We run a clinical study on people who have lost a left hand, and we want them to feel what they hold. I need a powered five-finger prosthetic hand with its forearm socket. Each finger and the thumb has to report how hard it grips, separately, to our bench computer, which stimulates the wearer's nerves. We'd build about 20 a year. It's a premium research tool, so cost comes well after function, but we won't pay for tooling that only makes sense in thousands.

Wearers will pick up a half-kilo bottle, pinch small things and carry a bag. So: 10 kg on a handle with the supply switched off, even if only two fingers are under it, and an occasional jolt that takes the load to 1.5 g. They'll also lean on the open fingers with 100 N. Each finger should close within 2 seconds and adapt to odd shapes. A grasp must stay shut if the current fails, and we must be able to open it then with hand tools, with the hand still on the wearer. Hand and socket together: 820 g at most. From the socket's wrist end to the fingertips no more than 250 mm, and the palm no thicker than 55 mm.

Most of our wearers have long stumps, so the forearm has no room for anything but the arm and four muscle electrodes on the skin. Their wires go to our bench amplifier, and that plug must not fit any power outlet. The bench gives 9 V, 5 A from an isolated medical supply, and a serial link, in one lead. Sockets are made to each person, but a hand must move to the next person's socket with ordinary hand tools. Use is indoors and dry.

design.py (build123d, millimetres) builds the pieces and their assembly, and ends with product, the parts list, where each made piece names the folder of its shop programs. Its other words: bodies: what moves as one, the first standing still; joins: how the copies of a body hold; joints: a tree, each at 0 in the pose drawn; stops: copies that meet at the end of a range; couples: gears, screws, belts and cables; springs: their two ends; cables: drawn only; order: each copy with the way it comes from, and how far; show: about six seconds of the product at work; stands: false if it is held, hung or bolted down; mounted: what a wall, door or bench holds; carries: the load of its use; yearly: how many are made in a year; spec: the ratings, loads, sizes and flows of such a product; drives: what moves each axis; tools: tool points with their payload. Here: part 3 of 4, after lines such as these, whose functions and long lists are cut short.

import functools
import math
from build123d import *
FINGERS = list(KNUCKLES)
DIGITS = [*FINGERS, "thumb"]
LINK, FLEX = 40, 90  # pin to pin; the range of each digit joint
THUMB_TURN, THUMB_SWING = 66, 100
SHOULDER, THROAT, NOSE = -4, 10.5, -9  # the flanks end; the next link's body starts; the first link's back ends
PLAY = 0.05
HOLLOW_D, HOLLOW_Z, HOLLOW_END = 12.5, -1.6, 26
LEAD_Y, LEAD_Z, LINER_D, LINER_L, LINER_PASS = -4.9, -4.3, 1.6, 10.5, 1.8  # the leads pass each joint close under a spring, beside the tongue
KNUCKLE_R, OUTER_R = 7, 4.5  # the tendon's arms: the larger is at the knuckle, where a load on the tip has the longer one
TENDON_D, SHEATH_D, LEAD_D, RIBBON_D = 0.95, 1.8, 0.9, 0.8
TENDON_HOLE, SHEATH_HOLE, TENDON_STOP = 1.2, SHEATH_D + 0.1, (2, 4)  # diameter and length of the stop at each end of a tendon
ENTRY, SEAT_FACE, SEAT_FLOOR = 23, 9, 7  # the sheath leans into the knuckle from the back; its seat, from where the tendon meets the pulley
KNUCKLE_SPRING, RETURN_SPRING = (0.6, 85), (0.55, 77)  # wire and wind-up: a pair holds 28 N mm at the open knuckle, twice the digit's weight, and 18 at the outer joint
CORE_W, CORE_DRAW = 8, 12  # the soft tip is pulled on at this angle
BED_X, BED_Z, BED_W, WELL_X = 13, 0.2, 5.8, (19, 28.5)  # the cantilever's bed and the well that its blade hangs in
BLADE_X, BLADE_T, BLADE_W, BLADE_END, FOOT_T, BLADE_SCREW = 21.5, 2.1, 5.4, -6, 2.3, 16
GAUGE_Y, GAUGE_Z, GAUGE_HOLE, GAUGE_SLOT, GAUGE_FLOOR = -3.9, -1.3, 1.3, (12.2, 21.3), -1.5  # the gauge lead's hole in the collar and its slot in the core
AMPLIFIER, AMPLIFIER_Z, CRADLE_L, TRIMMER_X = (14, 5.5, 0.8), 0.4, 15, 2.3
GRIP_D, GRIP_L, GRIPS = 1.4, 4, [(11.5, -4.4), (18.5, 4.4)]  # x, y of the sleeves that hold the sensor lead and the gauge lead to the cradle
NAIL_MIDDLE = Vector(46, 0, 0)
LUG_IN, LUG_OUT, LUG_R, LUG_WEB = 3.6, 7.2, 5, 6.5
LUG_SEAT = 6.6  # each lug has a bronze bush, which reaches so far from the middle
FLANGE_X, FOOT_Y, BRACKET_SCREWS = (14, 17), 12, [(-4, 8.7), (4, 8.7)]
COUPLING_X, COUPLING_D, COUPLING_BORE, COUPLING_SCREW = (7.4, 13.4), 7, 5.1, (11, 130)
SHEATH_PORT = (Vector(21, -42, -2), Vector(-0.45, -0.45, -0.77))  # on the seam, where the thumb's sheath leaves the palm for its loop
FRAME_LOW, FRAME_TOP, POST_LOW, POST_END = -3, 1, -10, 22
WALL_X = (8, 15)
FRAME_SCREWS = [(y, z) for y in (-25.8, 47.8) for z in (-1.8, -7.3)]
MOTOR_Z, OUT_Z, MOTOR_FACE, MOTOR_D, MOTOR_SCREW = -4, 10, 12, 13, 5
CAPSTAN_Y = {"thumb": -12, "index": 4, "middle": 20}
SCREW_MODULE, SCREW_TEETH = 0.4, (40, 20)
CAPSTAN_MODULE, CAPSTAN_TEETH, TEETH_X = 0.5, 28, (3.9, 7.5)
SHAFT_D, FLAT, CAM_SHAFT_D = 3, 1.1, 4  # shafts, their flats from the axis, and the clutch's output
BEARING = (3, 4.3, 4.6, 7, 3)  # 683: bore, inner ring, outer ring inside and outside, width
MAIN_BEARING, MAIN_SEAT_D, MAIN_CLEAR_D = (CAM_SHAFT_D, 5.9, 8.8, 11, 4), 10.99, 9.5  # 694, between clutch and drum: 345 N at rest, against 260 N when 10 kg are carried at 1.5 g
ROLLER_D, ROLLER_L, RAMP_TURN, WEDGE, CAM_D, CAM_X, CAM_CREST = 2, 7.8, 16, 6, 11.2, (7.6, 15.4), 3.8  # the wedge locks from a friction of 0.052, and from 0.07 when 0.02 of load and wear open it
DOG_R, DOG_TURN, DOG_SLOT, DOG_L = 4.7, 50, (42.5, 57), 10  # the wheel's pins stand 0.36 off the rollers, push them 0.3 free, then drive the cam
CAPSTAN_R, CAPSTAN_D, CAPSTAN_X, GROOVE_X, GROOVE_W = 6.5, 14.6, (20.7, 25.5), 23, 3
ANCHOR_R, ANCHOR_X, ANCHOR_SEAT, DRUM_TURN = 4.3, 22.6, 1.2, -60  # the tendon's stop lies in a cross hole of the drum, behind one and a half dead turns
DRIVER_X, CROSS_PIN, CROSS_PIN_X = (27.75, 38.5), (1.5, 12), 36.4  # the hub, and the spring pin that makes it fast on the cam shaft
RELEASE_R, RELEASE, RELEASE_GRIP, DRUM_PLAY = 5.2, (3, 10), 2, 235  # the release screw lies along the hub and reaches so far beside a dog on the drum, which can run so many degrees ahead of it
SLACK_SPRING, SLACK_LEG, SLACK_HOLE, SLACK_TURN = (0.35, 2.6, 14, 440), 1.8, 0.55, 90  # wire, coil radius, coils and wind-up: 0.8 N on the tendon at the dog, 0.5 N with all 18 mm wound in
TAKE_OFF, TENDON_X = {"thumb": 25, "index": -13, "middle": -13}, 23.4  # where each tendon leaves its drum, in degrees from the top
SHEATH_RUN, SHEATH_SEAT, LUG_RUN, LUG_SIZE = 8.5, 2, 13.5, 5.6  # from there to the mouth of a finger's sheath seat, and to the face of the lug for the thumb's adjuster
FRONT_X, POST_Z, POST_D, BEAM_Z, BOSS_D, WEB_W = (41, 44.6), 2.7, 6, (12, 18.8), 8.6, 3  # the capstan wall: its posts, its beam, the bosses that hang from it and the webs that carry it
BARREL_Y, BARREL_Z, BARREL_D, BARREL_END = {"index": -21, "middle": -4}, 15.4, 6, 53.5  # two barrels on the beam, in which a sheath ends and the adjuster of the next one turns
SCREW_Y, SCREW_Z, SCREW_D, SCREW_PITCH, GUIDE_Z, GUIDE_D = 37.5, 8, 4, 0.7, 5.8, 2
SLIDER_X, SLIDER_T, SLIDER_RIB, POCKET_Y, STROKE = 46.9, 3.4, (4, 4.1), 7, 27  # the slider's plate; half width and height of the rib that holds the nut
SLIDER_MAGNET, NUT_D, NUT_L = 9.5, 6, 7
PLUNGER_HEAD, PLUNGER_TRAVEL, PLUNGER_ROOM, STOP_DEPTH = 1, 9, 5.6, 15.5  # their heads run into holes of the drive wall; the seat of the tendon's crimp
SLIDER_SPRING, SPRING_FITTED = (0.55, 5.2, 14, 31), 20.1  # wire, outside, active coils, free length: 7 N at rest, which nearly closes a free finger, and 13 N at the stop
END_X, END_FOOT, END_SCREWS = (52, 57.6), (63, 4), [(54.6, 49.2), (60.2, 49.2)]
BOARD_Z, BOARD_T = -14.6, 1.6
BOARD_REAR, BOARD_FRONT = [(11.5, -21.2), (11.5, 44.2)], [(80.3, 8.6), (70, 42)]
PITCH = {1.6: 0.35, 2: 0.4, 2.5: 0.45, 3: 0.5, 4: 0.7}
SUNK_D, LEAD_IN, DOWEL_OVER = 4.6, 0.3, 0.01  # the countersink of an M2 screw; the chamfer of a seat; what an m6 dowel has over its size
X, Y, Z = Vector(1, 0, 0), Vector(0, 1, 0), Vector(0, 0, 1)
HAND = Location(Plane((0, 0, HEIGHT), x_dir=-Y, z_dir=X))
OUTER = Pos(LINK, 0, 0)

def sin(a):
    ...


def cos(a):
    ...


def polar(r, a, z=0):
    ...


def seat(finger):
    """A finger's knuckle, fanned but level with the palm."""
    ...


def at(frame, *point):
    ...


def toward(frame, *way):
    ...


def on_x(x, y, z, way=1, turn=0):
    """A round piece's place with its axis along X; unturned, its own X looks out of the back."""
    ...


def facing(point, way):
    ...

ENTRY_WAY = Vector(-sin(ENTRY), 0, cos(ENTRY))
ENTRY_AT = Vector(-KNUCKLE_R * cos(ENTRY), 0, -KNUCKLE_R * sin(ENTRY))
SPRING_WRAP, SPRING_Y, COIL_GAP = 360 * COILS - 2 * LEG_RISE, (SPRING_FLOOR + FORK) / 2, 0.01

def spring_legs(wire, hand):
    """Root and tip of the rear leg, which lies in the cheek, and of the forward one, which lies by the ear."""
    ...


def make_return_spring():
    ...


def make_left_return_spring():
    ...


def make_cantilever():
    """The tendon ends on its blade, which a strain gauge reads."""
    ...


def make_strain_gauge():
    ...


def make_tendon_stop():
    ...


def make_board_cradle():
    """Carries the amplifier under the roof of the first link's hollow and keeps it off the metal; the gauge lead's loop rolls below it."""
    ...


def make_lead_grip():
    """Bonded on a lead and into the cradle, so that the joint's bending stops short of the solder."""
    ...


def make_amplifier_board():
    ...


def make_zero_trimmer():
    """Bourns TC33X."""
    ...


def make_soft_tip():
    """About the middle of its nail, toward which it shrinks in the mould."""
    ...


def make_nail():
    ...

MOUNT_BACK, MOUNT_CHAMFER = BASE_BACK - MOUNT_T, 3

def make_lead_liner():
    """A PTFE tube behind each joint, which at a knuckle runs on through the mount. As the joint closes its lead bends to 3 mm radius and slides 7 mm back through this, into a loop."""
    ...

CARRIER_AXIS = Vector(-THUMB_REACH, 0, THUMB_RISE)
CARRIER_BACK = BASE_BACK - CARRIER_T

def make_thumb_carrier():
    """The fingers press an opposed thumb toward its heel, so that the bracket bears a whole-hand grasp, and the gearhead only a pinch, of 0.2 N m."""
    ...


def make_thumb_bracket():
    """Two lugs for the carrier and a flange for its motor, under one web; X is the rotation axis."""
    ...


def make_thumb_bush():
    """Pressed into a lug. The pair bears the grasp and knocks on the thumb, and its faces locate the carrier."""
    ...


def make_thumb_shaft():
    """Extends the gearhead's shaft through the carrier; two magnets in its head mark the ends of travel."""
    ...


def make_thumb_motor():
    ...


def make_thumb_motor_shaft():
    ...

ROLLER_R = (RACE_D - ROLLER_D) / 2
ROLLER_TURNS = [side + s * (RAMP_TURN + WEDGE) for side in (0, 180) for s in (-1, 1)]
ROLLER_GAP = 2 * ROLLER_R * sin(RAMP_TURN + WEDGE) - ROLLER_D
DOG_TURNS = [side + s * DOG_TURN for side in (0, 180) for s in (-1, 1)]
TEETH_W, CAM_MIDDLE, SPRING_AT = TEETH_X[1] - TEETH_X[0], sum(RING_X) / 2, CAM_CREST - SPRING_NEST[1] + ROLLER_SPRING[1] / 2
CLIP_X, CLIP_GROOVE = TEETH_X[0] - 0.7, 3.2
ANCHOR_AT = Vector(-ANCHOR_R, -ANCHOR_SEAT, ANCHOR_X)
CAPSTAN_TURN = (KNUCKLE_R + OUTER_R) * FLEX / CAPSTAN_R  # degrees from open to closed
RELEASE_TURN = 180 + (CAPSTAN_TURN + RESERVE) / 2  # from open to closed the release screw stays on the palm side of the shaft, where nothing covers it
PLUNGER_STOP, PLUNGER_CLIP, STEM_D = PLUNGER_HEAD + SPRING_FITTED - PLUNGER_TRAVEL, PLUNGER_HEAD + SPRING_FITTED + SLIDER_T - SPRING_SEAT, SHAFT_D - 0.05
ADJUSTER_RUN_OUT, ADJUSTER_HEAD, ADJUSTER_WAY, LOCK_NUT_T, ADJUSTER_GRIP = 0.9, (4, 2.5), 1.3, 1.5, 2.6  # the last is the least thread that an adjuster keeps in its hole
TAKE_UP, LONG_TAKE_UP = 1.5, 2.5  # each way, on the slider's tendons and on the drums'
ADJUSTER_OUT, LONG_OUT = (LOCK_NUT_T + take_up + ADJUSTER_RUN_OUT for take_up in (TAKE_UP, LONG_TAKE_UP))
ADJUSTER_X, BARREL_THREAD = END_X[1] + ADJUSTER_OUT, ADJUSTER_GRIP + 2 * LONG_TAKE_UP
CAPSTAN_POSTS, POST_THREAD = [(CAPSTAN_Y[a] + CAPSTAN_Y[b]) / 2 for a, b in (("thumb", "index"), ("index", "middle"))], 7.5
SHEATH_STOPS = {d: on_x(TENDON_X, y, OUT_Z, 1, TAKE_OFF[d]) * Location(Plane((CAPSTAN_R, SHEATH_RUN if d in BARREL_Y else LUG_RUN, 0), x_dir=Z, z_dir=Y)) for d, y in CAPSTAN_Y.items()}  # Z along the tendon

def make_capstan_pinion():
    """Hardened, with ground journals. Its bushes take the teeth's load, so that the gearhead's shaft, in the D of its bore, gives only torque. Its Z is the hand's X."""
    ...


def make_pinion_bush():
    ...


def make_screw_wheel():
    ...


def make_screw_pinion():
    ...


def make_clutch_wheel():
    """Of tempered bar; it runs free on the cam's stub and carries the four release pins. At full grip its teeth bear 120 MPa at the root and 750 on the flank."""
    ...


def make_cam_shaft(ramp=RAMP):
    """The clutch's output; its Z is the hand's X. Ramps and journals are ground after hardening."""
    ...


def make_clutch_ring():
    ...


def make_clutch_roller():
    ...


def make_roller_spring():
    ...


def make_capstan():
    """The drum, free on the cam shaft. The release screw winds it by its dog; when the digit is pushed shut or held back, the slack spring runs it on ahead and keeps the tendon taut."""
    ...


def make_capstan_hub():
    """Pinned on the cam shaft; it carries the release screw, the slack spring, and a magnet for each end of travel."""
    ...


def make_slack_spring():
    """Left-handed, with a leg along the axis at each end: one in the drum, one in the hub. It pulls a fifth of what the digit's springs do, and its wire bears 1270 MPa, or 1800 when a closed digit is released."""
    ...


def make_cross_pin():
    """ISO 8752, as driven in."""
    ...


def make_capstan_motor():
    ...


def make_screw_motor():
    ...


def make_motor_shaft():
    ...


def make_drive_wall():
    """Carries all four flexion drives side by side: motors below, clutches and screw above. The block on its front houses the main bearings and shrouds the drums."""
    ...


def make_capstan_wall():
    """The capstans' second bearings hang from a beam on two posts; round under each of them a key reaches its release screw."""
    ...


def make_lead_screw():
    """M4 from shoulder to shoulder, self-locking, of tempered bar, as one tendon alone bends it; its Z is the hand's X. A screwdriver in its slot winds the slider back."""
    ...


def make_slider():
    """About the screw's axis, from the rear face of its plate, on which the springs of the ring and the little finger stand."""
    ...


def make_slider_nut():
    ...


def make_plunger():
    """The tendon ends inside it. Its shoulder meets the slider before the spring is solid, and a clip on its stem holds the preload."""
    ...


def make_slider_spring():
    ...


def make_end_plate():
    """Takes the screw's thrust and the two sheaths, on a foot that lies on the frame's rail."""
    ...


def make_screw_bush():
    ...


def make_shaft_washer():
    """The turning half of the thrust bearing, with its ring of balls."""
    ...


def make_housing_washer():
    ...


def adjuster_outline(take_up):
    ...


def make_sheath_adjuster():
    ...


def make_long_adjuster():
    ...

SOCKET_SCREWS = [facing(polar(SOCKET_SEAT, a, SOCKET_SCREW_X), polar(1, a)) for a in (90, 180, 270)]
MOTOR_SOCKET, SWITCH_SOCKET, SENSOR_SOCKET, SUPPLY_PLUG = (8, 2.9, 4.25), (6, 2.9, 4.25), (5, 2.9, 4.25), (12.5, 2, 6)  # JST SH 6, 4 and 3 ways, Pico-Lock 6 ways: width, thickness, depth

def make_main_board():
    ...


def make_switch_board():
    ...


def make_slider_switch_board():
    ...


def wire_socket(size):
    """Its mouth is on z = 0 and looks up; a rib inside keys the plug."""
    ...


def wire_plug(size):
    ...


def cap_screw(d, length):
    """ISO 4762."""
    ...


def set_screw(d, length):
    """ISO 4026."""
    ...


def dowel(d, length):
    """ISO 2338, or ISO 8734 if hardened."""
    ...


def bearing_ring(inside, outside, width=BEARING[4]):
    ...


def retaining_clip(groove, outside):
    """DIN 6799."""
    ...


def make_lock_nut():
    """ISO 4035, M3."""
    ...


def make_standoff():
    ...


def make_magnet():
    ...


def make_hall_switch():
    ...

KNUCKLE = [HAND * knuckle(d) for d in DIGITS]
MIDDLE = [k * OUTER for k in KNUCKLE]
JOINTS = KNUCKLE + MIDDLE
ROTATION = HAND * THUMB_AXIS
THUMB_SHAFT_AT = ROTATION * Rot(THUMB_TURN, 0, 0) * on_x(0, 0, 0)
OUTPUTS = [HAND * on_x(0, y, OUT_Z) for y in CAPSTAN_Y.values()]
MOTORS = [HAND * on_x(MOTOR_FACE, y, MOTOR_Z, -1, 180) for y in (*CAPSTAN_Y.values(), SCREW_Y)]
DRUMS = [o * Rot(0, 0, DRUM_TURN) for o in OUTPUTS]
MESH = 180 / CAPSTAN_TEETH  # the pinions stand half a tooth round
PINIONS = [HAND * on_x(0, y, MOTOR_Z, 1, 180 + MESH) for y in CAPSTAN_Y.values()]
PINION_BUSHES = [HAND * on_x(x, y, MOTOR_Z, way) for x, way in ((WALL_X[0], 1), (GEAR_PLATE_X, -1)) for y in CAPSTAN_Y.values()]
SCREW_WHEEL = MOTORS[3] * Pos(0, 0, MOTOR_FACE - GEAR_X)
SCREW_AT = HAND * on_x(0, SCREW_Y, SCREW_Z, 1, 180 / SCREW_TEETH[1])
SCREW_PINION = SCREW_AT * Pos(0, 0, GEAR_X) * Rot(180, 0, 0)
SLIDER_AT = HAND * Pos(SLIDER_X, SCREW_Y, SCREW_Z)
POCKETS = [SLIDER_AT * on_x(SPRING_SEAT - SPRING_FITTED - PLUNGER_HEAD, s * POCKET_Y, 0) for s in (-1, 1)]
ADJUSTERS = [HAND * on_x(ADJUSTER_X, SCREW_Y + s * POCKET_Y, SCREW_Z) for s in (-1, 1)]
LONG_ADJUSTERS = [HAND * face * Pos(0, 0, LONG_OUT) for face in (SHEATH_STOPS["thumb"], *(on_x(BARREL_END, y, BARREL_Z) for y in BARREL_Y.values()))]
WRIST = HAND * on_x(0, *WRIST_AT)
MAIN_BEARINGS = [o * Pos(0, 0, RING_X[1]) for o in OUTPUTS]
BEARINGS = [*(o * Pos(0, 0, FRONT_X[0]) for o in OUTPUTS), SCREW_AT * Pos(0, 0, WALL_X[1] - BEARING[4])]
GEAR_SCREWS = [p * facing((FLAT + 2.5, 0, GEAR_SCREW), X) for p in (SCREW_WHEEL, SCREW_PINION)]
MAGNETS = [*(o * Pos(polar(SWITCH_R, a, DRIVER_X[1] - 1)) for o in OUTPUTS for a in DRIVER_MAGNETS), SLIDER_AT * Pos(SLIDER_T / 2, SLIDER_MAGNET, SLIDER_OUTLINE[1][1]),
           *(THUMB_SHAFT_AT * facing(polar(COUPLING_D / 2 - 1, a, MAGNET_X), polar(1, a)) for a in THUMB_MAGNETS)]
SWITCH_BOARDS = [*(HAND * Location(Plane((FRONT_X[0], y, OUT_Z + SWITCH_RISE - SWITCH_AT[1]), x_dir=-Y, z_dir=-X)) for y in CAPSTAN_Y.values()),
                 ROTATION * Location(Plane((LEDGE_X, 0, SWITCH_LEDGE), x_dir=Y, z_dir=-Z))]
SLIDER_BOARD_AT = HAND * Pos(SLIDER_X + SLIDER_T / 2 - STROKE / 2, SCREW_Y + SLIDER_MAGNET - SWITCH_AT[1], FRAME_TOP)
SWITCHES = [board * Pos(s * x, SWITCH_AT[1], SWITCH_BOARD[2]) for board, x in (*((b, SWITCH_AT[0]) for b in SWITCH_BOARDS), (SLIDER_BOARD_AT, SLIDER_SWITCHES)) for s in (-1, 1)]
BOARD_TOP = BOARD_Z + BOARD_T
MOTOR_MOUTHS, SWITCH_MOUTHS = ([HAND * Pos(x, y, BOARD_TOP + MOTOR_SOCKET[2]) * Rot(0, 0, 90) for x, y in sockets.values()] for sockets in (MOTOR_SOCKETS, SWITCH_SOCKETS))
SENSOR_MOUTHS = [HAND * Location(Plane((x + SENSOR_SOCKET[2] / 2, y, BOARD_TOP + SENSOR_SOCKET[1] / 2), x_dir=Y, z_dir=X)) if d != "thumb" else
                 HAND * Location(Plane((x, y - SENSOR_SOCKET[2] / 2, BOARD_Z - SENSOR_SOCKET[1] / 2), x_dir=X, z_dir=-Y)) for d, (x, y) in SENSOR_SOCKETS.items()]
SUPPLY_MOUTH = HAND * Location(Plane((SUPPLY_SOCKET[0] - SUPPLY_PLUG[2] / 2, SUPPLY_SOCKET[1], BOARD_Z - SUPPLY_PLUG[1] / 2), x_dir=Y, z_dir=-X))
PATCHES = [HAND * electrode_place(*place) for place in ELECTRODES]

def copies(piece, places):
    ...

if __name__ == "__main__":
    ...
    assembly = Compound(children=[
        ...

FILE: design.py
        *copies(make_return_spring(), [m * Pos(0, SPRING_Y, 0) for m in MIDDLE]),  # Return spring
        *copies(make_left_return_spring(), [m * Pos(0, -SPRING_Y, 0) for m in MIDDLE]),  # Left return spring
        *copies(make_lead_liner(), [j * on_x(SHOULDER, LEAD_Y, LEAD_Z, -1) for j in JOINTS]),  # Lead liner
        *copies(make_board_cradle(), [k * Pos(HOLLOW_END - CRADLE_L, 0, 0) for k in KNUCKLE]),  # Board cradle
        *copies(make_amplifier_board(), [k * Pos(HOLLOW_END - CRADLE_L / 2, 0, AMPLIFIER_Z) for k in KNUCKLE]),  # Amplifier board
        *copies(make_zero_trimmer(), [k * Pos(HOLLOW_END - CRADLE_L / 2 + TRIMMER_X, 0, AMPLIFIER_Z + AMPLIFIER[2]) for k in KNUCKLE]),  # Zero trimmer
        *copies(make_lead_grip(), [k * on_x(x, y, 0) for k in KNUCKLE for x, y in GRIPS]),  # Lead grip
        *copies(make_cantilever(), MIDDLE),  # Cantilever
        *copies(make_strain_gauge(), [m * Location(Plane((BLADE_X, 0, -2.4), x_dir=Z, z_dir=-X)) for m in MIDDLE]),  # Strain gauge
        *copies(cap_screw(1.6, 4), [m * Pos(BLADE_SCREW, 0, BED_Z + FOOT_T) for m in MIDDLE]),  # Cantilever screw
        *copies(make_tendon_stop(), [m * on_x(BLADE_X + BLADE_T, 0, -OUTER_R) for m in MIDDLE] + [p * facing(Z * STOP_DEPTH, -Z) for p in POCKETS] + [d * facing(ANCHOR_AT, Y) for d in DRUMS]),  # Tendon stop
        *copies(make_soft_tip(), [m * Pos(NAIL_MIDDLE) for m in MIDDLE]),  # Soft tip
        *copies(make_nail(), MIDDLE),  # Nail
        KNUCKLE[4] * make_thumb_carrier(),  # Thumb carrier-1
        KNUCKLE[4] * facing(CARRIER_AXIS + Y * (FLAT + 2.5), Y) * set_screw(2.5, 2.5),  # Carrier screw-1
        ROTATION * make_thumb_bracket(),  # Thumb bracket-1

        *copies(make_thumb_bush(), [ROTATION * on_x(x, 0, 0) for x in (-LUG_SEAT, LUG_IN + PLAY)]),  # Thumb bush
        *copies(cap_screw(2, 6), [ROTATION * facing((x, y, LUG_WEB), -Z) for x, y in BRACKET_SCREWS] + [HAND * Pos(x, y, END_FOOT[1]) for x, y in END_SCREWS]),  # Foot screw
        THUMB_SHAFT_AT * make_thumb_shaft(),  # Thumb shaft-1
        THUMB_SHAFT_AT * facing(polar(FLAT + 2.5, COUPLING_SCREW[1], COUPLING_SCREW[0]), polar(1, COUPLING_SCREW[1])) * set_screw(2.5, 2.5),  # Coupling screw-1
        ROTATION * on_x(FLANGE_X[1], 0, 0, -1) * make_thumb_motor(),  # Thumb motor-1
        THUMB_SHAFT_AT * Rot(0, 0, COUPLING_SCREW[1]) * Pos(0, 0, FLANGE_X[1]) * Rot(180, 0, 0) * make_thumb_motor_shaft(),  # Thumb motor shaft-1
        HAND * make_drive_wall(),  # Drive wall-1
        *copies(cap_screw(2, 10), [HAND * on_x(WALL_X[0] + 2.2, y, z, -1) for y, z in FRAME_SCREWS]),  # Wall screw
        *copies(make_capstan_motor(), MOTORS[:3]),  # Capstan motor
        *copies(make_motor_shaft(), [m * Rot(0, 0, -MESH) for m in MOTORS[:3]]),  # Capstan motor shaft
        MOTORS[3] * make_screw_motor(),  # Screw motor-1
        MOTORS[3] * make_motor_shaft(),  # Screw motor shaft-1
        *copies(cap_screw(1.6, 5), [m * Pos(0, s * MOTOR_SCREW, MOTOR_FACE - WALL_X[0] - 1.8) for m in MOTORS for s in (-1, 1)]),  # Motor screw
        *copies(make_capstan_pinion(), PINIONS),  # Capstan pinion
        *copies(make_pinion_bush(), PINION_BUSHES),  # Pinion bush
        *copies(set_screw(2, 2.5), GEAR_SCREWS),  # Set screw
        *copies(make_clutch_wheel(), [o * Pos(0, 0, TEETH_X[0]) for o in OUTPUTS]),  # Clutch wheel
        *copies(dowel(2 + DOWEL_OVER, DOG_L), [o * Pos(polar(DOG_R, a, TEETH_X[0])) for o in OUTPUTS for a in DOG_TURNS]),  # Release pin
        *copies(retaining_clip(CLIP_GROOVE, 7), [o * Pos(0, 0, CLIP_X + PLAY) * Rot(0, 0, 180) for o in OUTPUTS]),  # Wheel clip
        *copies(make_clutch_ring(), OUTPUTS),  # Clutch ring
        *copies(make_cam_shaft(), OUTPUTS),  # Cam shaft
        *copies(make_clutch_roller(), [o * Pos(polar(ROLLER_R, a, CAM_MIDDLE - ROLLER_L / 2)) for o in OUTPUTS for a in ROLLER_TURNS]),  # Clutch roller
        *copies(make_roller_spring(), [o * Rot(0, 0, a) * facing((SPRING_AT, -ROLLER_GAP / 2, CAM_MIDDLE), Y) for o in OUTPUTS for a in (0, 180)]),  # Roller spring
        *copies(make_capstan(), DRUMS),  # Capstan
        *copies(make_capstan_hub(), OUTPUTS),  # Capstan hub
        *copies(make_slack_spring(), [o * Rot(0, 0, SLACK_TURN) for o in OUTPUTS]),  # Slack spring
        *copies(make_cross_pin(), [o * facing(Z * CROSS_PIN_X, X) for o in OUTPUTS]),  # Cross pin
        *copies(set_screw(*RELEASE), [o * Pos(polar(RELEASE_R, RELEASE_TURN, DRIVER_X[0] - RELEASE_GRIP + RELEASE[1])) for o in OUTPUTS]),  # Release screw
        HAND * make_capstan_wall(),  # Capstan wall-1
        *copies(cap_screw(3, 25), [HAND * on_x(FRONT_X[1], y, POST_Z) for y in CAPSTAN_POSTS]),  # Post screw
        *copies(bearing_ring(*MAIN_BEARING[2:]), MAIN_BEARINGS),  # Main outer ring
        *copies(bearing_ring(*MAIN_BEARING[:2], MAIN_BEARING[4]), MAIN_BEARINGS),  # Main inner ring
        *copies(bearing_ring(*BEARING[2:4]), BEARINGS),  # Bearing outer ring
        *copies(bearing_ring(*BEARING[:2]), BEARINGS),  # Bearing inner ring
        SCREW_WHEEL * make_screw_wheel(),  # Screw wheel-1
        SCREW_PINION * make_screw_pinion(),  # Screw pinion-1
        SCREW_AT * make_lead_screw(),  # Lead screw-1
        HAND * on_x(WALL_X[1] - 3.5, SCREW_Y, SCREW_Z + GUIDE_Z) * dowel(GUIDE_D + DOWEL_OVER, 45),  # Guide rod-1
        SLIDER_AT * make_slider(),  # Slider-1
        SLIDER_AT * on_x(SLIDER_T, 0, 0) * make_slider_nut(),  # Slider nut-1
        *copies(make_plunger(), POCKETS),  # Plunger
        *copies(retaining_clip(2.3, 6), [p * Pos(0, 0, PLUNGER_CLIP) * Rot(0, 0, 180) for p in POCKETS]),  # Plunger clip
        *copies(make_slider_spring(), [p * Pos(0, 0, PLUNGER_HEAD) for p in POCKETS]),  # Slider spring
        HAND * make_end_plate(),  # End plate-1
        SCREW_AT * Pos(0, 0, END_X[0]) * make_shaft_washer(),  # Shaft washer-1
        SCREW_AT * Pos(0, 0, END_X[0]) * make_housing_washer(),  # Housing washer-1
        SCREW_AT * Pos(0, 0, END_X[1]) * make_screw_bush(),  # Screw bush-1
        *copies(make_sheath_adjuster(), ADJUSTERS),  # Sheath adjuster
        *copies(make_long_adjuster(), LONG_ADJUSTERS),  # Long adjuster
        *copies(make_lock_nut(), [a * Pos(0, 0, -ADJUSTER_OUT) for a in ADJUSTERS] + [a * Pos(0, 0, -LONG_OUT) for a in LONG_ADJUSTERS]),  # Lock nut
        *copies(make_magnet(), MAGNETS),  # Magnet
        *copies(make_switch_board(), SWITCH_BOARDS),  # Switch board
        SLIDER_BOARD_AT * make_slider_switch_board(),  # Slider switch board-1
        *copies(make_hall_switch(), SWITCHES),  # Hall switch
        HAND * Pos(0, 0, BOARD_Z) * make_main_board(),  # Main board-1
        *copies(make_standoff(), [HAND * facing((x, y, FRAME_LOW), -Z) for x, y in BOARD_FRONT]),  # Standoff
        *copies(cap_screw(2, 5), [HAND * facing((x, y, BOARD_Z), -Z) for x, y in BOARD_REAR + BOARD_FRONT]),  # Board screw
        *copies(wire_socket(MOTOR_SOCKET), MOTOR_MOUTHS),  # Motor socket
        *copies(wire_plug(MOTOR_SOCKET), MOTOR_MOUTHS),  # Motor plug
        *copies(wire_socket(SWITCH_SOCKET), SWITCH_MOUTHS),  # Switch socket
        *copies(wire_plug(SWITCH_SOCKET), SWITCH_MOUTHS),  # Switch plug
        *copies(wire_socket(SENSOR_SOCKET), SENSOR_MOUTHS),  # Sensor socket
        *copies(wire_plug(SENSOR_SOCKET), SENSOR_MOUTHS),  # Sensor plug
        SUPPLY_MOUTH * wire_socket(SUPPLY_PLUG),  # Supply socket-1
        SUPPLY_MOUTH * wire_plug(SUPPLY_PLUG),  # Supply plug-1
    ])


# ---------------------------------------------------------------- product

def xyz(v):
    return [round(c, 3) for c in Vector(v)]


def named(piece, *numbers):
    return [f"{piece}-{n}" for n in numbers]


def pair(piece, k):
    return named(piece, 2 * k - 1, 2 * k)


def four(piece, k):
    return named(piece, *range(4 * k - 3, 4 * k + 1))


def handed(piece, k):
    return [f"Left {piece.lower()}-{k}", f"{piece}-{k}"]


def made(name, material, finish, **more):
    return {name: {"folder": name.lower().replace(" ", "_"), "material": material, "finish": finish, **more}}


def bought(name, what, finish=None, material=None, grams=None, **more):
    return {name: {"bought": what, **({"finish": finish, "material": material, "grams": grams} if grams else {}), **more}}


def thread(d, start, end, male=False, pitch=None):
    return {"male": male, "d": d, "pitch": pitch or PITCH[d], "from": xyz(start), "to": xyz(end)}


ALLOY, STAINLESS, BRASS, BRONZE, HARD, MILKY = "aluminium 7075-T6", "stainless steel 303", "brass C360", "phosphor bronze", "bearing steel 100Cr6", "#d6d2c0 plastic"
TOUGH = "alloy steel 42CrMo4"
CAPSTAN_UNIT = "brushed DC motor 13 mm, 9 V 0.36 A and 2.9 mNm at stall, with gearhead 491:1 and encoder"
SCREW_UNIT = "brushed DC motor 13 mm, 9 V 1 A and 8 mNm at stall, with gearhead 16:1 and encoder"
THUMB_UNIT = "brushed DC motor 10 mm, 9 V 0.2 A and 0.9 mNm at stall, with 12 mm gearhead 1024:1, 0.4 N m, and encoder"
MAIN_UNIT = "ball bearing 694 ZZ, 4 x 11 x 4, oiled"
THRUST_UNIT = "thrust ball bearing F3-8M, 3 x 8 x 3.5"
FACE_THREADS = [thread(1.6, Y * s * MOTOR_SCREW, Y * s * MOTOR_SCREW - Z * 3.6) for s in (-1, 1)]
NOSE_L, STANDOFF_L = FLANGE_X[1] - FLANGE_X[0], FRAME_LOW - BOARD_TOP
SCREWS = {"Cover screw": "M2x16", "End screw": "M2x8", "Wrist screw": "M3x16", "Socket screw": "M3x8", "Mount screw": "M2x10", "Foot screw": "M2x6", "Post screw": "M3x25", "Board screw": "M2x5",
          "Motor screw": "M1.6x5", "Cantilever screw": "M1.6x4"}
PIECES = [
    *(made(name, ALLOY, "aluminium") for name in ("Palm frame", "Slider", "Finger mount", "Knuckle base", "First link", "Second link", "Cantilever", "Thumb carrier", "Wrist base",
                                                  "Capstan", "Capstan hub", "Socket collar")),
    made("Drive wall", ALLOY, "aluminium", threads=[thread(3, SHEATH_STOPS["thumb"].position, at(SHEATH_STOPS["thumb"], 0, 0, -BARREL_THREAD))]),
    made("Capstan wall", ALLOY, "aluminium", threads=[thread(3, (BARREL_END, y, BARREL_Z), (BARREL_END - BARREL_THREAD, y, BARREL_Z)) for y in BARREL_Y.values()]),
    made("End plate", ALLOY, "aluminium", threads=[thread(3, (END_X[0], SCREW_Y + s * POCKET_Y, SCREW_Z), (END_X[1], SCREW_Y + s * POCKET_Y, SCREW_Z)) for s in (-1, 1)]),
    made("Thumb bracket", ALLOY, "aluminium", threads=[thread(8, X * FLANGE_X[0], X * FLANGE_X[1], pitch=0.5)]),
    made("Thumb shaft", STAINLESS, "stainless steel"),
    made("Lead screw", TOUGH, "steel", threads=[thread(SCREW_D, Z * WALL_X[1], Z * END_X[0], True)]),
    made("Slider nut", BRONZE, "bronze", threads=[thread(SCREW_D, -Z * NUT_L, Z)]),
    *(made(name, BRONZE, "bronze") for name in ("Joint bush", "Screw bush", "Pinion bush", "Thumb bush")),
    *(made(name, BRASS, "brass", threads=[thread(3, Z * adjuster_outline(take_up)[0][1], -Z * ADJUSTER_RUN_OUT, True)]) for name, take_up in (("Sheath adjuster", TAKE_UP), ("Long adjuster", LONG_TAKE_UP))),
    *(made(name, BRASS, "brass") for name in ("Joint pulley", "Plunger", "Screw wheel")),
    *(made(name, STAINLESS, "stainless steel") for name in ("Knuckle pulley", "Screw pinion")),
    *(made(name, TOUGH, "steel") for name in ("Capstan pinion", "Clutch wheel")),
    *(made(name, HARD, "steel") for name in ("Cam shaft", "Clutch ring")),
    *(made(name, "spring steel", "nickel") for name in ("Knuckle spring", "Left knuckle spring", "Return spring", "Left return spring")),
    *(made(name, "spring steel", "steel") for name in ("Slider spring", "Roller spring", "Slack spring")),
    *(made(name, "resin", MILKY) for name in ("Back cover", "Palm cover", "Board cradle")),
    made("Nail", "resin", "#e6ddd2 plastic"),
    made("Soft tip", "silicone", "#ddd5c6 plastic"),
    made("Socket", "PA12", "#e3a873 plastic"),
    *(made(name, "FR4", "green plastic") for name in ("Main board", "Amplifier board", "Switch board", "Slider switch board")),
    *(bought(name, f"ISO4762 {size}") for name, size in SCREWS.items()),
    bought("Wall screw", "ISO4762 M2x10", "steel", "alloy steel, class 12.9", 0.4),
    bought("Base screw", "ISO10642 M2x6"), bought("Carrier screw", "ISO4026 M2.5x2.5"), bought("Coupling screw", "ISO4026 M2.5x2.5"), bought("Set screw", "ISO4026 M2x2.5"),
    bought("Release screw", "ISO4026 M3x10"), bought("Cross pin", "slotted spring pin ISO 8752 1.5 x 12, heavy duty, 1.58 kN", "steel", "spring steel", 0.1),
    bought("Joint pin", "hardened dowel pin 3 m6 x 16, stainless steel C1, ISO 8734", "ground steel", "hardened stainless steel, 50 HRC", 0.89),
    bought("Release pin", "hardened dowel pin 2 m6 x 10, steel, ISO 8734", "ground steel", "hardened steel, 60 HRC", 0.24),
    bought("Shaft washer", THRUST_UNIT, "steel", "steel", 0.6), bought("Housing washer", THRUST_UNIT, "steel", "steel", 0.3),
    bought("Guide rod", "ISO2338 2x45"), bought("Wheel clip", "DIN6799 3.2"), bought("Plunger clip", "DIN6799 2.3"), bought("Lock nut", "ISO4035 M3"), bought("Magnet", "MAGNET 2x1"),
    bought("Bearing outer ring", "BEARING 683"), bought("Bearing inner ring", "BEARING 683"),
    bought("Main outer ring", MAIN_UNIT, "steel", "steel", 1.2), bought("Main inner ring", MAIN_UNIT, "steel", "steel", 0.5),
    bought("Clutch roller", "needle roller 2 x 7.8, grade G2, DIN 5402", "steel", "steel", 0.19),
    bought("Capstan motor", CAPSTAN_UNIT, "steel", "steel", 29, threads=FACE_THREADS), bought("Capstan motor shaft", CAPSTAN_UNIT, "steel", "steel", 1),
    bought("Screw motor", SCREW_UNIT, "steel", "steel", 33, threads=FACE_THREADS), bought("Screw motor shaft", SCREW_UNIT, "steel", "steel", 1),
    bought("Thumb motor", THUMB_UNIT, "steel", "steel", 19, threads=[thread(8, (0, 0, 0), Z * NOSE_L, True, 0.5)]), bought("Thumb motor shaft", THUMB_UNIT, "steel", "steel", 0.6),
    bought("Hall switch", "Hall sensor A1103, unipolar, trips at 28 mT, SOT-23, 5 V 3 mA", "black plastic", "plastic", 0.01),
    bought("Strain gauge", "foil strain gauge 1 kilohm with its compensating grid", "#b9772b plastic", "plastic", 0.01),
    bought("Zero trimmer", "cermet trimmer 10 kilohm, 3 mm, surface mount", "white plastic", "plastic", 0.03),
    bought("Lead grip", "PVC sleeve 0.9 x 0.25, 4 long", "black plastic", "PVC", 0.01),
    bought("Lead liner", "PTFE tube 1.7 x 0.25", "white plastic", "PTFE", 0.02), bought("Tendon stop", "swaged stainless plug 2 x 4 for 0.8 mm wire rope, on the bared rope, holds 480 N", "stainless steel", "stainless steel", 0.08),
    bought("Standoff", "hexagon standoff M2 x 10, male-female", "brass", "brass", 1.1, threads=[thread(2, (0, 0, 0), -Z * 3, True), thread(2, Z * STANDOFF_L, Z * (STANDOFF_L - 5))]),
    bought("Motor socket", "JST SH header, 6 ways, 1 A", "white plastic", "plastic", 0.15), bought("Motor plug", "JST SH plug, 6 ways, 1 A", "white plastic", "plastic", 0.08),
    bought("Switch socket", "JST SH header, 4 ways", "white plastic", "plastic", 0.1), bought("Switch plug", "JST SH plug, 4 ways", "white plastic", "plastic", 0.05),
    bought("Sensor socket", "JST SH header, 3 ways", "white plastic", "plastic", 0.1), bought("Sensor plug", "JST SH plug, 3 ways", "white plastic", "plastic", 0.05),
    bought("Supply socket", "Pico-Lock header, 6 ways, 3 A each", "black plastic", "plastic", 0.3), bought("Supply plug", "Pico-Lock plug, 6 ways, 3 A each", "black plastic", "plastic", 0.2),
    bought("Port plug", "blanking plug 10 mm", "black rubber", "rubber", 0.4), bought("Lead sleeve", "cable sleeve with strain relief, 6 mm for 3.6 mm", "black rubber", "rubber", 0.4),
    bought("Electrode", "surface EMG electrode in its patch", "white plastic", "plastic", 4),
    bought("Bench plug", "round cable plug 12 mm, 8 ways", "black plastic", "plastic", 8),
    bought("Electrode plug", "touch-proof medical plug, flat and keyed, 9 ways", "grey plastic", "plastic", 8),
]

NUMBER = {d: k + 1 for k, d in enumerate(DIGITS)}
CAPSTAN_NUMBER = {d: k + 1 for k, d in enumerate(CAPSTAN_Y)}
SHARED = {"ring": 1, "little": 2}
LIMIT_BOARDS = [*four("Switch board", 1), "Slider switch board-1"]
ALONG, ACROSS, OUT = (toward(HAND, *v) for v in (X, Y, Z))


def base_body(digit):
    return "thumb carrier" if digit == "thumb" else "palm"


BODIES = {"palm": ["Palm frame-1"], "thumb carrier": ["Thumb carrier-1", "Carrier screw-1", "Thumb shaft-1", "Coupling screw-1", "Thumb motor shaft-1", "Knuckle base-5", *pair("Base screw", 5),
                                                      *pair("Joint bush", 5), "Lead liner-5", *named("Magnet", 8, 9)],
          "screw motor": ["Screw motor shaft-1", "Screw wheel-1", "Set screw-1"], "lead screw": ["Lead screw-1", "Screw pinion-1", "Set screw-2", "Bearing inner ring-4", "Shaft washer-1"],
          "slider": ["Slider-1", "Slider nut-1", *pair("Slider spring", 1), "Magnet-7"]}
# Set screws, the screws of digits and drives and the thumb gearhead's nose go in with thread locker, the release screws with a weak one; joint pins, release pins and guide rod with retaining compound.
# The clutches, and all behind the drive wall's front, have the same thin instrument oil, so that no grease can reach a roller. Lead screw, thrust bearing, thumb bushes, pulleys and joint springs have PTFE grease.
JOINS = [["Slider nut-1", "Slider-1", "press"], ["Guide rod-1", "Drive wall-1", "press"], ["Magnet-7", "Slider-1", "glue"], ["Port plug-1", "Palm cover-1", "press"], ["Lead sleeve-1", "Palm cover-1", "press"],
         ["Screw bush-1", "End plate-1", "press"], ["Socket collar-1", "Socket-1", "glue"], ["Supply socket-1", "Main board-1", "solder"], ["Supply plug-1", "Supply socket-1", "press"],
         *([m, "Thumb shaft-1", "glue"] for m in named("Magnet", 8, 9)), *([e, "Socket-1", "glue"] for e in named("Electrode", 1, 2, 3, 4)),
         *([board, f"{on}-1", "glue"] for board, on in zip(LIMIT_BOARDS, 3 * ["Capstan wall"] + ["Thumb bracket", "Palm frame"])),
         *([switch, board, "solder"] for k, board in enumerate(LIMIT_BOARDS, 1) for switch in pair("Hall switch", k)),
         *([f"Bearing outer ring-{k + 1}", f"{on}-1", "press"] for k, on in enumerate(3 * ["Capstan wall"] + ["Drive wall"])),
         *([f"Bearing inner ring-{k + 1}", on, "press"] for k, on in enumerate(named("Cam shaft", 1, 2, 3) + ["Lead screw-1"])),
         *([bush, "Thumb bracket-1", "press"] for bush in pair("Thumb bush", 1)),
         *(join for kind in ("Motor", "Switch", "Sensor") for k in range(1, 6) for join in ([f"{kind} socket-{k}", "Main board-1", "solder"], [f"{kind} plug-{k}", f"{kind} socket-{k}", "press"]))]


def hinge(name, on, moves, frame, axis, **more):
    return {"name": name, "type": "hinge", "on": on, "moves": moves, "at": xyz(frame.position), "axis": xyz(toward(frame, *axis)), **more}


# The slider's range is that of free fingers with the plungers at rest. It runs on to STROKE as their springs give
# So one finger closes 45 degrees further at both joints than the other, which is blocked; beyond that the blocked finger stalls the drive.
TENDON_RATE = (KNUCKLE_R + OUTER_R) * math.pi / 180  # mm of tendon for a degree of both joints
AXES = [hinge("thumb rotation", "palm", "thumb carrier", ROTATION, X, range=[-THUMB_TURN, THUMB_SWING - THUMB_TURN]),
        hinge("screw motor", "palm", "screw motor", MOTORS[3], -Z), hinge("lead screw", "palm", "lead screw", SCREW_AT, Z),
        {"name": "slider", "type": "slide", "on": "palm", "moves": "slider", "at": xyz(SLIDER_AT.position), "axis": xyz(-ALONG), "range": [0, round(TENDON_RATE * FLEX, 2)]}]
COUPLES = [{"follows": "slider", "drive": "ring knuckle", "ratio": TENDON_RATE, "cable": True}, {"follows": "little knuckle", "drive": "slider", "ratio": 1 / TENDON_RATE, "cable": True},
           {"follows": "lead screw", "drive": "slider", "ratio": 360 / SCREW_PITCH, "between": ["Lead screw-1", "Slider nut-1"]},
           {"follows": "screw motor", "drive": "lead screw", "ratio": -SCREW_TEETH[1] / SCREW_TEETH[0], "between": ["Screw wheel-1", "Screw pinion-1"]}]
# A flexion drive's torque is that at one knuckle: the tendon's pull behind its sheath, on KNUCKLE_R. The bridges limit it by the motor's current.
# A drum pulls 46 N rated and 85 N peak, and the slider 21 N and 45 N on each tendon. At friction 0.06 the drums' sheaths, which bend 215 degrees at most, pass on 0.8 of it, and the slider's 0.87.
DRUM_PULL, SLIDER_PULL = (46, 85, 0.8), (21, 45, 0.87)


def flexion_drive(d, motor, k, pulls):
    *pulls, share = pulls
    rated, peak = (round(pull * share * KNUCKLE_R / 1000, 2) for pull in pulls)
    return {"joint": f"{d} knuckle", "by": [f"{motor}-{k}", f"{motor} shaft-{k}"], "rated": rated, "peak": peak, "speed": 75, "brake": True}


DRIVES = [{"joint": "thumb rotation", "by": ["Thumb motor-1", "Thumb motor shaft-1"], "rated": 0.25, "peak": 0.4, "speed": 90}, flexion_drive("ring", "Screw motor", 1, SLIDER_PULL)]
SPRINGS, STOPS = [], [{"joint": "thumb rotation", "at": THUMB_SWING - THUMB_TURN, "between": ["Thumb carrier-1", "Thumb bracket-1"]}]

for d, k in NUMBER.items():
    first, second = f"{d} first link", f"{d} second link"
    BODIES[first] = [f"{p}-{k}" for p in ("First link", "Joint pin", "Knuckle pulley", "Board cradle", "Amplifier board", "Zero trimmer")] + pair("Joint bush", k + 5) + pair("Lead grip", k) + [f"Lead liner-{k + 5}"]
    BODIES[second] = [f"{p}-{k}" for p in ("Second link", "Cantilever", "Strain gauge", "Cantilever screw", "Tendon stop", "Soft tip", "Nail", "Joint pulley")] + [f"Joint pin-{k + 5}"]
    JOINS += [[f"{a}-{k}", f"{b}-{k}", how] for a, b, how in (("Board cradle", "First link", "glue"), ("Amplifier board", "Board cradle", "glue"), ("Strain gauge", "Cantilever", "glue"),
                                                            ("Zero trimmer", "Amplifier board", "solder"), ("Soft tip", "Second link", "press"), ("Soft tip", "Nail", "overmould"))]
    JOINS += [[f"Lead liner-{k + 5 * n}", f"{link}-{k}", "press"] for n, link in enumerate(("Knuckle base", "First link"))]
    JOINS += [[grip, f"Board cradle-{k}", "glue"] for grip in pair("Lead grip", k)]
    # The springs are matched to the pulleys, so both joints move alike in free air; the digit's weight shifts the share, and once the first link touches the second closes on alone
    COUPLES.append({"follows": f"{d} outer", "drive": f"{d} knuckle", "ratio": 1, "cable": True})
    for j, name, on, moves, inner, outer, kind, (wire, _) in ((k, "knuckle", base_body(d), first, "Knuckle base", "First link", "Knuckle spring", KNUCKLE_SPRING),
                                                              (k + 5, "outer", first, second, "First link", "Second link", "Return spring", RETURN_SPRING)):
        AXES.append(hinge(f"{d} {name}", on, moves, JOINTS[j - 1], Y, range=[0, FLEX]))
        STOPS.append({"joint": f"{d} {name}", "at": 0, "between": [f"{outer}-{k}", f"{inner}-{k}"]})
        JOINS += [[f"Joint pin-{j}", f"{outer}-{k}", "press"], *([bush, f"{inner}-{k}", "press"] for bush in pair("Joint bush", j))]
        for spring, hand in zip(handed(kind, k), (-1, 1)):
            tips = [xyz(at(JOINTS[j - 1], *(tip + Y * hand * SPRING_Y))) for _, tip in spring_legs(wire, hand)]
            BODIES[on].append(spring)
            SPRINGS.append({"copy": spring, "from": [on, tips[0]], "to": [moves, tips[1]]})

for d, k in CAPSTAN_NUMBER.items():
    BODIES[f"{d} motor"] = [f"Capstan motor shaft-{k}", f"Capstan pinion-{k}"]
    BODIES[f"{d} capstan"] = [*(f"{p}-{k}" for p in ("Cam shaft", "Capstan", "Capstan hub", "Cross pin", "Slack spring", "Release screw", "Clutch wheel", "Wheel clip", "Main inner ring", "Bearing inner ring")),
                              f"Tendon stop-{k + 7}", *pair("Magnet", k), *four("Release pin", k), *four("Clutch roller", k), *pair("Roller spring", k)]
    JOINS += [*([magnet, f"Capstan hub-{k}", "glue"] for magnet in pair("Magnet", k)), *([pin, f"Clutch wheel-{k}", "press"] for pin in four("Release pin", k)),
              *([f"{part}-{k}", "Drive wall-1", "press"] for part in ("Clutch ring", "Main outer ring", "Pinion bush")), [f"Pinion bush-{k + 3}", "Wrist base-1", "press"],
              *([f"{a}-{k}", f"{b}-{k}", "press"] for a, b in (("Main inner ring", "Cam shaft"), ("Cross pin", "Cam shaft"), ("Cross pin", "Capstan hub")))]
    AXES += [hinge(f"{d} capstan", "palm", f"{d} capstan", OUTPUTS[k - 1], Z), hinge(f"{d} motor", "palm", f"{d} motor", MOTORS[k - 1], -Z)]
    COUPLES += [{"follows": f"{d} capstan", "drive": f"{d} knuckle", "ratio": -CAPSTAN_TURN / FLEX, "cable": True},
                {"follows": f"{d} motor", "drive": f"{d} capstan", "ratio": -1, "between": [f"Capstan pinion-{k}", f"Clutch wheel-{k}"]}]
    DRIVES.append(flexion_drive(d, "Capstan motor", k, DRUM_PULL))

for d, k in SHARED.items():
    pocket = POCKETS[k - 1]
    BODIES[f"{d} plunger"] = [f"Plunger-{k}", f"Plunger clip-{k}", f"Tendon stop-{k + 5}"]
    AXES.append({"name": f"{d} plunger", "type": "slide", "on": "slider", "moves": f"{d} plunger", "at": xyz(pocket.position), "axis": xyz(ALONG), "range": [0, PLUNGER_TRAVEL],
                 "after": {"ring knuckle": math.ceil(PLUNGER_TRAVEL / TENDON_RATE)}})
    STOPS += [{"joint": f"{d} plunger", "at": travel, "between": [f"{stop}-{k}", "Slider-1"]} for travel, stop in ((0, "Plunger clip"), (PLUNGER_TRAVEL, "Plunger"))]
    SPRINGS.append({"copy": f"Slider spring-{k}", "from": [f"{d} plunger", xyz(at(pocket, 0, 0, PLUNGER_HEAD))], "to": ["slider", xyz(at(pocket, 0, 0, PLUNGER_HEAD + SPRING_FITTED))]})


def put(what, frame=None, way=Z, travel=30):
    step = {"put": [what] if isinstance(what, str) else what}
    return step if frame is None else {**step, "from": xyz(toward(frame, *way)), "travel": travel}


def group(name, *steps):
    return {"group": name, "steps": list(steps)}


def bearing(k, kind="Bearing"):
    return [f"{kind} outer ring-{k}", f"{kind} inner ring-{k}"]


def joint_steps(j, springs, wheel, link):
    """Liner, bushes, springs and pulley go on the tongue. The next link comes down from the back, which winds the springs, and takes its pin."""
    frame, sides = JOINTS[j - 1], (-Y, Y)
    return [put(f"Lead liner-{j}", frame, X, 25), *(put(copy, frame, side, 12) for both in (pair("Joint bush", j), springs) for copy, side in zip(both, sides)), put(wheel, frame, X, 20),
            put(link, frame, Z, 25), put(f"Joint pin-{j}", frame, Y, 20)]


def digit_steps(d):
    k = NUMBER[d]
    first, second = KNUCKLE[k - 1], MIDDLE[k - 1]
    return [group(f"{d} sensor", put(f"Cantilever-{k}"), put(f"Strain gauge-{k}", second, -X, 12), put(f"Tendon stop-{k}", second, X, 8)),
            group(f"{d} cap", put(f"Nail-{k}"), put(f"Soft tip-{k}", second, -Z, 20)),
            group(f"{d} tip", put(f"Second link-{k}"), put(f"@{d} sensor", second, Z, 15), put(f"Cantilever screw-{k}", second, Z, 12),
                  put(f"@{d} cap", second, (cos(CORE_DRAW), 0, -sin(CORE_DRAW)), 48)),
            group(f"{d} board", put(f"Amplifier board-{k}"), put(f"Zero trimmer-{k}", first, Z, 5)),
            group(f"{d} amplifier", put(f"Board cradle-{k}"), put(pair("Lead grip", k), first, -Z, 6), put(f"@{d} board", first, -Z, 8)),
            group(f"{d} links", put(f"First link-{k}"), put(f"@{d} amplifier", first, -X, 40), *joint_steps(k + 5, handed("Return spring", k), f"Joint pulley-{k}", f"@{d} tip")),
            group(d, put(f"Knuckle base-{k}"), *joint_steps(k, handed("Knuckle spring", k), f"Knuckle pulley-{k}", f"@{d} links"),
                  put("Thumb carrier-1" if d == "thumb" else f"Finger mount-{k}", first, -X, 20), put(pair("Base screw", k), first, -X, 10))]


def clutch_steps(k):
    """Rollers and springs are laid on the cam and go into the ring with it. The hub is wound well over a turn against the slack spring."""
    output = OUTPUTS[k - 1]
    return [put(bearing(k, "Main"), HAND, -X, 18), put(f"Clutch ring-{k}", HAND, -X, 14),
            group(f"cam {k}", put(f"Cam shaft-{k}"), *(put(spring, output, way, 8) for spring, way in zip(pair("Roller spring", k), (X, -X))), put(four("Clutch roller", k), HAND, -X, 16)),
            put(f"@cam {k}", HAND, -X, 42), group(f"wheel {k}", put(f"Clutch wheel-{k}"), put(four("Release pin", k), HAND, X, 12)), put(f"@wheel {k}", HAND, -X, 16), put(f"Wheel clip-{k}", HAND, Z, 15),
            group(f"drum {k}", put(f"Capstan-{k}"), put(f"Tendon stop-{k + 7}", DRUMS[k - 1], Y, 10)), put(f"@drum {k}", HAND, X, 26), put(f"Slack spring-{k}", HAND, X, 20),
            group(f"hub {k}", put(f"Capstan hub-{k}"), put(pair("Magnet", k), HAND, X, 6)), put(f"@hub {k}", HAND, X, 20), put(f"Cross pin-{k}", HAND, Z, 16), put(f"Release screw-{k}", HAND, X, 15)]


def adjuster_steps(name, k, nut, frame):
    return group(f"lock nut {nut}", put(f"{name}-{k}"), put(f"Lock nut-{nut}", frame, -Z, 12)), put(f"@lock nut {nut}", frame, Z, 15)


def switch_steps(k, frame):
    return group(f"switches {k}", put(LIMIT_BOARDS[k - 1]), put(pair("Hall switch", k), frame, Z, 5)), put(f"@switches {k}", frame, Z, 15)


def plug_steps(kind, mouths):
    """The slider's switch plug goes in past a sheath adjuster."""
    aside = {"put": ["Switch plug-4"], "path": [xyz(move) for move in (OUT * 6, -ACROSS * 3, OUT * 25)]}
    return [aside if f"{kind} plug-{k}" in aside["put"] else put(f"{kind} plug-{k}", mouth, Z, 6) for k, mouth in enumerate(mouths, 1)]


ORDER = [
    *(step for d in DIGITS for step in digit_steps(d)),
    group("thumb shaft", put("Thumb shaft-1"), *(put(f"Magnet-{k}", MAGNETS[k - 1], Z, 5) for k in (8, 9))),
    group("thumb unit", put("Thumb bracket-1"), *switch_steps(4, SWITCH_BOARDS[3]), {"put": ["Thumb bush-1"], "path": [xyz(toward(ROTATION, *move)) for move in (X * 5, -Z * 20)]},
          put("@thumb", KNUCKLE[4], X, 20), put("Thumb bush-2", ROTATION, X, 20),
          put("@thumb shaft", ROTATION, X, 30), put("Carrier screw-1", KNUCKLE[4], Y, 12), put(["Thumb motor-1", "Thumb motor shaft-1"], ROTATION, X, 15),
          put("Coupling screw-1", THUMB_SHAFT_AT, polar(1, COUPLING_SCREW[1]), 12)),

    group("capstan wall", put("Capstan wall-1"), *(put(bearing(k), HAND, -X, 15) for k in (1, 2, 3)), *(step for k in (1, 2, 3) for step in switch_steps(k, SWITCH_BOARDS[k - 1])),
          *(step for k in (2, 3) for step in adjuster_steps("Long adjuster", k, k + 2, LONG_ADJUSTERS[k - 1]))),
    group("slider", put("Slider-1"), put("Slider nut-1", HAND, X, 12), put("Magnet-7", HAND, -Z, 5), put(pair("Slider spring", 1), HAND, -X, 18), put(pair("Plunger", 1), HAND, -X, 26),
          put(pair("Plunger clip", 1), HAND, Z, 10), put(named("Tendon stop", 6, 7), HAND, -X, 16)),
    group("end plate", put("End plate-1"), put("Screw bush-1", HAND, X, 8), put(["Housing washer-1", "Shaft washer-1"], HAND, -X, 8),
          *(step for k in (1, 2) for step in adjuster_steps("Sheath adjuster", k, k, ADJUSTERS[k - 1]))),
    group("drives", put("Drive wall-1"), put(named("Pinion bush", 1, 2, 3), HAND, -X, 8), *adjuster_steps("Long adjuster", 1, 3, LONG_ADJUSTERS[0]),
          *(put([f"Capstan motor-{k}", f"Capstan motor shaft-{k}"], HAND, X, 20) for k in (1, 2, 3)), put(["Screw motor-1", "Screw motor shaft-1"], HAND, X, 20),
          put(named("Motor screw", *range(1, 9)), HAND, -X, 15), *(step for k in (1, 2, 3) for step in clutch_steps(k)), put("@capstan wall", HAND, X, 20), put(pair("Post screw", 1), HAND, X, 28),
          put(bearing(4), HAND, X, 10), put("Guide rod-1", HAND, X, 12), put("Lead screw-1", HAND, X, 20), put("@slider", HAND, X, 30), put("@end plate", HAND, X, 20),
          put(named("Capstan pinion", 1, 2, 3), HAND, -X, 12), put("Screw wheel-1", HAND, -X, 12), put("Screw pinion-1", HAND, -X, 12), *(put(f"Set screw-{k}", GEAR_SCREWS[k - 1], Z, 10) for k in (1, 2))),
    group("wrist", put("Wrist base-1"), put(named("Pinion bush", 4, 5, 6), HAND, X, 12)),
    group("board", put("Main board-1"), put([*named("Motor socket", *range(1, 6)), *named("Switch socket", *range(1, 6)), *four("Sensor socket", 1)], HAND, Z, 8),
          put(["Sensor socket-5", "Supply socket-1"], HAND, -Z, 8)),
    group("palm cover", put("Palm cover-1"), put("Port plug-1", HAND, Y, 10), put("Lead sleeve-1", HAND, Z, 25)),
    group("socket", put("Socket-1"), {"put": ["Socket collar-1"], "path": [xyz(toward(HAND, *move)) for move in ((-30, 0, 0), (-290, -34, 26))]}, *(put(f"Electrode-{k + 1}", patch, Z, 12) for k, patch in enumerate(PATCHES))),
    put("Palm frame-1"), *switch_steps(5, SLIDER_BOARD_AT), put("@thumb unit", HAND, -Z, 30), put(pair("Foot screw", 1), HAND, -Z, 25),
    put("@drives", HAND, Z, 35), put(named("Wall screw", 1, 2, 3, 4), HAND, -X, 15), put(pair("Foot screw", 2), HAND, Z, 20),
    put("@wrist", HAND, -X, 15), put(named("Wrist screw", 1, 2, 3, 4), HAND, -X, 40),
    put(pair("Standoff", 1), HAND, -Z, 15), put("@board", HAND, -Z, 20), put(named("Board screw", 1, 2, 3, 4), HAND, -Z, 10), *plug_steps("Motor", MOTOR_MOUTHS), *plug_steps("Switch", SWITCH_MOUTHS),
    *plug_steps("Sensor", SENSOR_MOUTHS), *plug_steps("Supply", [SUPPLY_MOUTH]),
    *(step for k, f in enumerate(FINGERS, 1) for step in (put(f"@{f}", HAND, Z, 30), put(pair("Mount screw", k), HAND, Z, 20))),
    put("@palm cover", HAND, -Z, 40), put(named("Cover screw", 3, 4, 5), HAND, -Z, 25), put("Back cover-1", HAND, Z, 35), put(pair("Cover screw", 1), HAND, Z, 28), put(pair("End screw", 1), HAND, -X, 20),
    put("@socket", HAND, -X, 15), *(put(f"Socket screw-{k + 1}", WRIST * place, Z, 18) for k, place in enumerate(SOCKET_SCREWS)), put(["Bench plug-1", "Electrode plug-1"], HAND, -Y, 20),
]


def stop(body, frame, point, way=None):
    return body, at(frame, *point), way and toward(frame, *way)


def cable(d, finish, *stops):
    """Where a stop has no direction, the cable heads from the stop before it to the one after."""
    ways = [way or stops[min(k + 1, len(stops) - 1)][1] - stops[max(k - 1, 0)][1] for k, (_, _, way) in enumerate(stops)]
    return {"d": d, "finish": finish, "through": [[body, xyz(point), xyz(way.normalized())] for (body, point, _), way in zip(stops, ways)]}


def inside(*points):
    return [stop("palm", HAND, p[:3], p[3] if len(p) > 3 else None) for p in points]


def into(mouth):
    return stop("palm", mouth, (0, 0, 1.6), (0, 0, -1))


EAST, WEST, UP, DOWN = (1, 0, 0), (-1, 0, 0), (0, 0, 1), (0, 0, -1)
FIRST_SHEATHS = {"index": [(25.7, -9.5, 19.1), (30, -15.6, 18.6), (35.5, -19.8, 16.7)], "middle": [(25.7, 6.7, 19.1), (30, 1, 18.7), (35.5, -2.9, 16.8)]}  # from the drum, over the next hub, to the barrel
PAST_BOSS = {"index": [(71.5, -18.9, 14.2, (1, -0.05, -0.05))]}  # round a boss of the back cover
SHEATH_LOOP = [(*SHEATH_PORT[0], tuple(SHEATH_PORT[1])), (21, -52, -20)]  # the thumb's, outside the covers
SEAT_WAY = tuple(-ENTRY_WAY)


def first_sheath(d):
    return [*(stop("palm", HAND * SHEATH_STOPS[d], (0, 0, z), UP) for z in (-SHEATH_SEAT, 0)), *inside(*FIRST_SHEATHS[d], *((FRONT_X[0] + x, BARREL_Y[d], BARREL_Z, EAST) for x in (0, SHEATH_SEAT)))]


def last_sheath(d):
    """From its adjuster to its seat in the knuckle."""
    head = ADJUSTERS[SHARED[d] - 1] if d in SHARED else LONG_ADJUSTERS[CAPSTAN_NUMBER[d] - 1]
    middle = inside(*SHEATH_LOOP) if d == "thumb" else [*inside(*PAST_BOSS.get(d, [])), stop("palm", HAND * seat(d), (-24.5, 0, 13.5), EAST)]
    return [*(stop("palm", head, (0, 0, ADJUSTER_HEAD[1] - z), UP) for z in (SHEATH_SEAT, 0)), *middle,
            *(stop(base_body(d), KNUCKLE[NUMBER[d] - 1], ENTRY_AT + ENTRY_WAY * far, SEAT_WAY) for far in (17, SEAT_FLOOR))]


def sheath(d):
    return cable(SHEATH_D, "steel", *last_sheath(d))


def wrap(joint, radius, start, inner, outer):
    """Once round a pulley, to leave it on the palm side."""
    turns = [start + (520 - start) * k / 5 for k in range(6)] + [630]
    return [stop(outer if a == turns[-1] else inner, joint, (radius * cos(a), TENDON_D * ((a - start) / (turns[-1] - start) - 0.5), radius * sin(a)), (-sin(a), 0, cos(a))) for a in turns]


def dead_turns(d):
    """From the stop in the drum, and round it to where the tendon leaves."""
    drum, k, end = f"{d} capstan", CAPSTAN_NUMBER[d], 720 + TAKE_OFF[d]
    turns = [*range(250 + DRUM_TURN, end - 20, 60), end]
    return [*(stop(drum, DRUMS[k - 1], ANCHOR_AT + Y * y, (0, -1, 0)) for y in (TENDON_STOP[1], -2)),
            *(stop("palm" if a == end else drum, OUTPUTS[k - 1], polar(CAPSTAN_R, a, TENDON_X + (ANCHOR_X - 0.6 - TENDON_X) * (end - a) / (end - turns[0])), tuple(polar(1, a + 90))) for a in turns)]


def tendon(d):
    """From its drive, through the sheath and round both pulleys, to its stop behind the cantilever."""
    frame, first, second = KNUCKLE[NUMBER[d] - 1], f"{d} first link", f"{d} second link"
    root = [stop(body, POCKETS[SHARED[d] - 1], (0, 0, z), UP) for body, z in ((f"{d} plunger", STOP_DEPTH - TENDON_STOP[1]), ("slider", PLUNGER_CLIP))] if d in SHARED else dead_turns(d)
    return cable(TENDON_D, "steel", *root, *(first_sheath(d) if d in BARREL_Y else []), *last_sheath(d), *wrap(frame, KNUCKLE_R, 180 + ENTRY, base_body(d), first), *wrap(frame * OUTER, OUTER_R, 270, first, second),
                 *(stop(second, frame, (LINK + x, 0, -OUTER_R), EAST) for x in (THROAT, BLADE_X + BLADE_T + TENDON_STOP[1])))


def liner_mouth(body, joint):
    """A lead comes up from under the spring, and enters its liner."""
    return [stop(body, joint, (SHOULDER + 0.5, LEAD_Y, LEAD_Z - 0.3), (-1, 0, 0.35)), stop(body, joint, (SHOULDER - 1.5, LEAD_Y, LEAD_Z), WEST)]


def gauge_lead(d):
    """Potted in the second link; through the liner, round a rolling loop in the hollow, and back to the amplifier's far end."""
    frame, first, second = KNUCKLE[NUMBER[d] - 1], f"{d} first link", f"{d} second link"
    (x, y), pads = GRIPS[1], HOLLOW_END - 1.55
    return cable(LEAD_D, "#b9772b plastic", stop(second, frame, (LINK + BLADE_X - 0.4, -1, -2.4), (-1, -0.8, 0.5)),
                 *(stop(second, frame, (LINK + along, GAUGE_Y + inward, GAUGE_Z), WEST) for along, inward in ((GAUGE_SLOT[0] + 1.5, 0.6), (THROAT, 0))),
                 *liner_mouth(first, frame * OUTER), stop(first, frame, (x, LEAD_Y, LEAD_Z), WEST), stop(first, frame, (x - 5, (y + LEAD_Y) / 2, LEAD_Z / 2), (0, y - LEAD_Y, -LEAD_Z)),
                 *(stop(first, frame, (along, y, 0), EAST) for along in (x, x + GRIP_L)), stop(first, frame, (pads + 0.3, 2, -1), (0, -1, 0)), stop(first, frame, (pads, -0.2, AMPLIFIER_Z), (0, -0.6, 1)))


SENSOR_WAYS = {"index": [(85.5, -24.5, -8.5), (80.5, -19.5, -7.5), (78.5, -10, -5), (83, 0.5, -4.5), (91.5, 8, -6), (91.5, 13, -9.5)], "middle": [(93.5, -2.5, -10), (91.5, 3, -12), (92.5, 13, -13)],
               "ring": [(91, 18.5, -9), (85, 18, -6), (81, 25, -5.5), (86, 32, -5.5), (90.3, 31, -8.5)], "little": [(80, 41, -11), (74.5, 38, -7), (78, 31.5, -5.5), (84, 34, -7)],
               "thumb": [(41, -31.5, -16), (38.5, -27.5, -10), (42.5, -24.5, -6), (47, -25, -10.5), (45.5, -24, -15)]}  # loops that take up each lead's slide, and pay out as the thumb turns


def sensor_lead(d):
    k, (x, y) = NUMBER[d], GRIPS[0]
    frame, first, back = KNUCKLE[k - 1], f"{d} first link", CARRIER_BACK if d == "thumb" else MOUNT_BACK
    return cable(LEAD_D, "black plastic", stop(first, frame, (x + 1.05, 0, AMPLIFIER_Z), (1, 0, -1)), stop(first, frame, (x + GRIP_L, 0, -0.7), EAST), stop(first, frame, (x + GRIP_L + 2.3, y / 2, -0.7), (0, -1, 0)),
                 *(stop(first, frame, (along, y, 0), WEST) for along in (x + GRIP_L, x)), *liner_mouth(base_body(d), frame), stop(base_body(d), frame, (back, LEAD_Y, LEAD_Z), WEST),
                 *inside(*SENSOR_WAYS[d]), into(SENSOR_MOUTHS[k - 1]))


# Each motor's ribbon rises in a loop, so that its plug can be drawn
MOTOR_WAYS = {"thumb": [(66.5, -9.5, 2), (66.5, -5.5, 8), (63, -0.5, 5)], "index": [(67, 0, 2), (67, 3.5, 9), (62.5, 9, 5.5)], "middle": [(66.5, 24, 1.5), (66, 21.5, 9), (61.5, 16.5, 5.5)],
              "ring": [(68.5, 33.5, -6), (72, 29.5, -3.5), (74, 27, 3), (70.5, 24, 6), (67, 23, 1.5)],
              "rotation": [(83, 3.5, -8.5), (79, 6, -5.5), (75, 4, -2.5), (71, -2.5, 4), (68.5, 1, 9.5), (68, 7, 5)]}
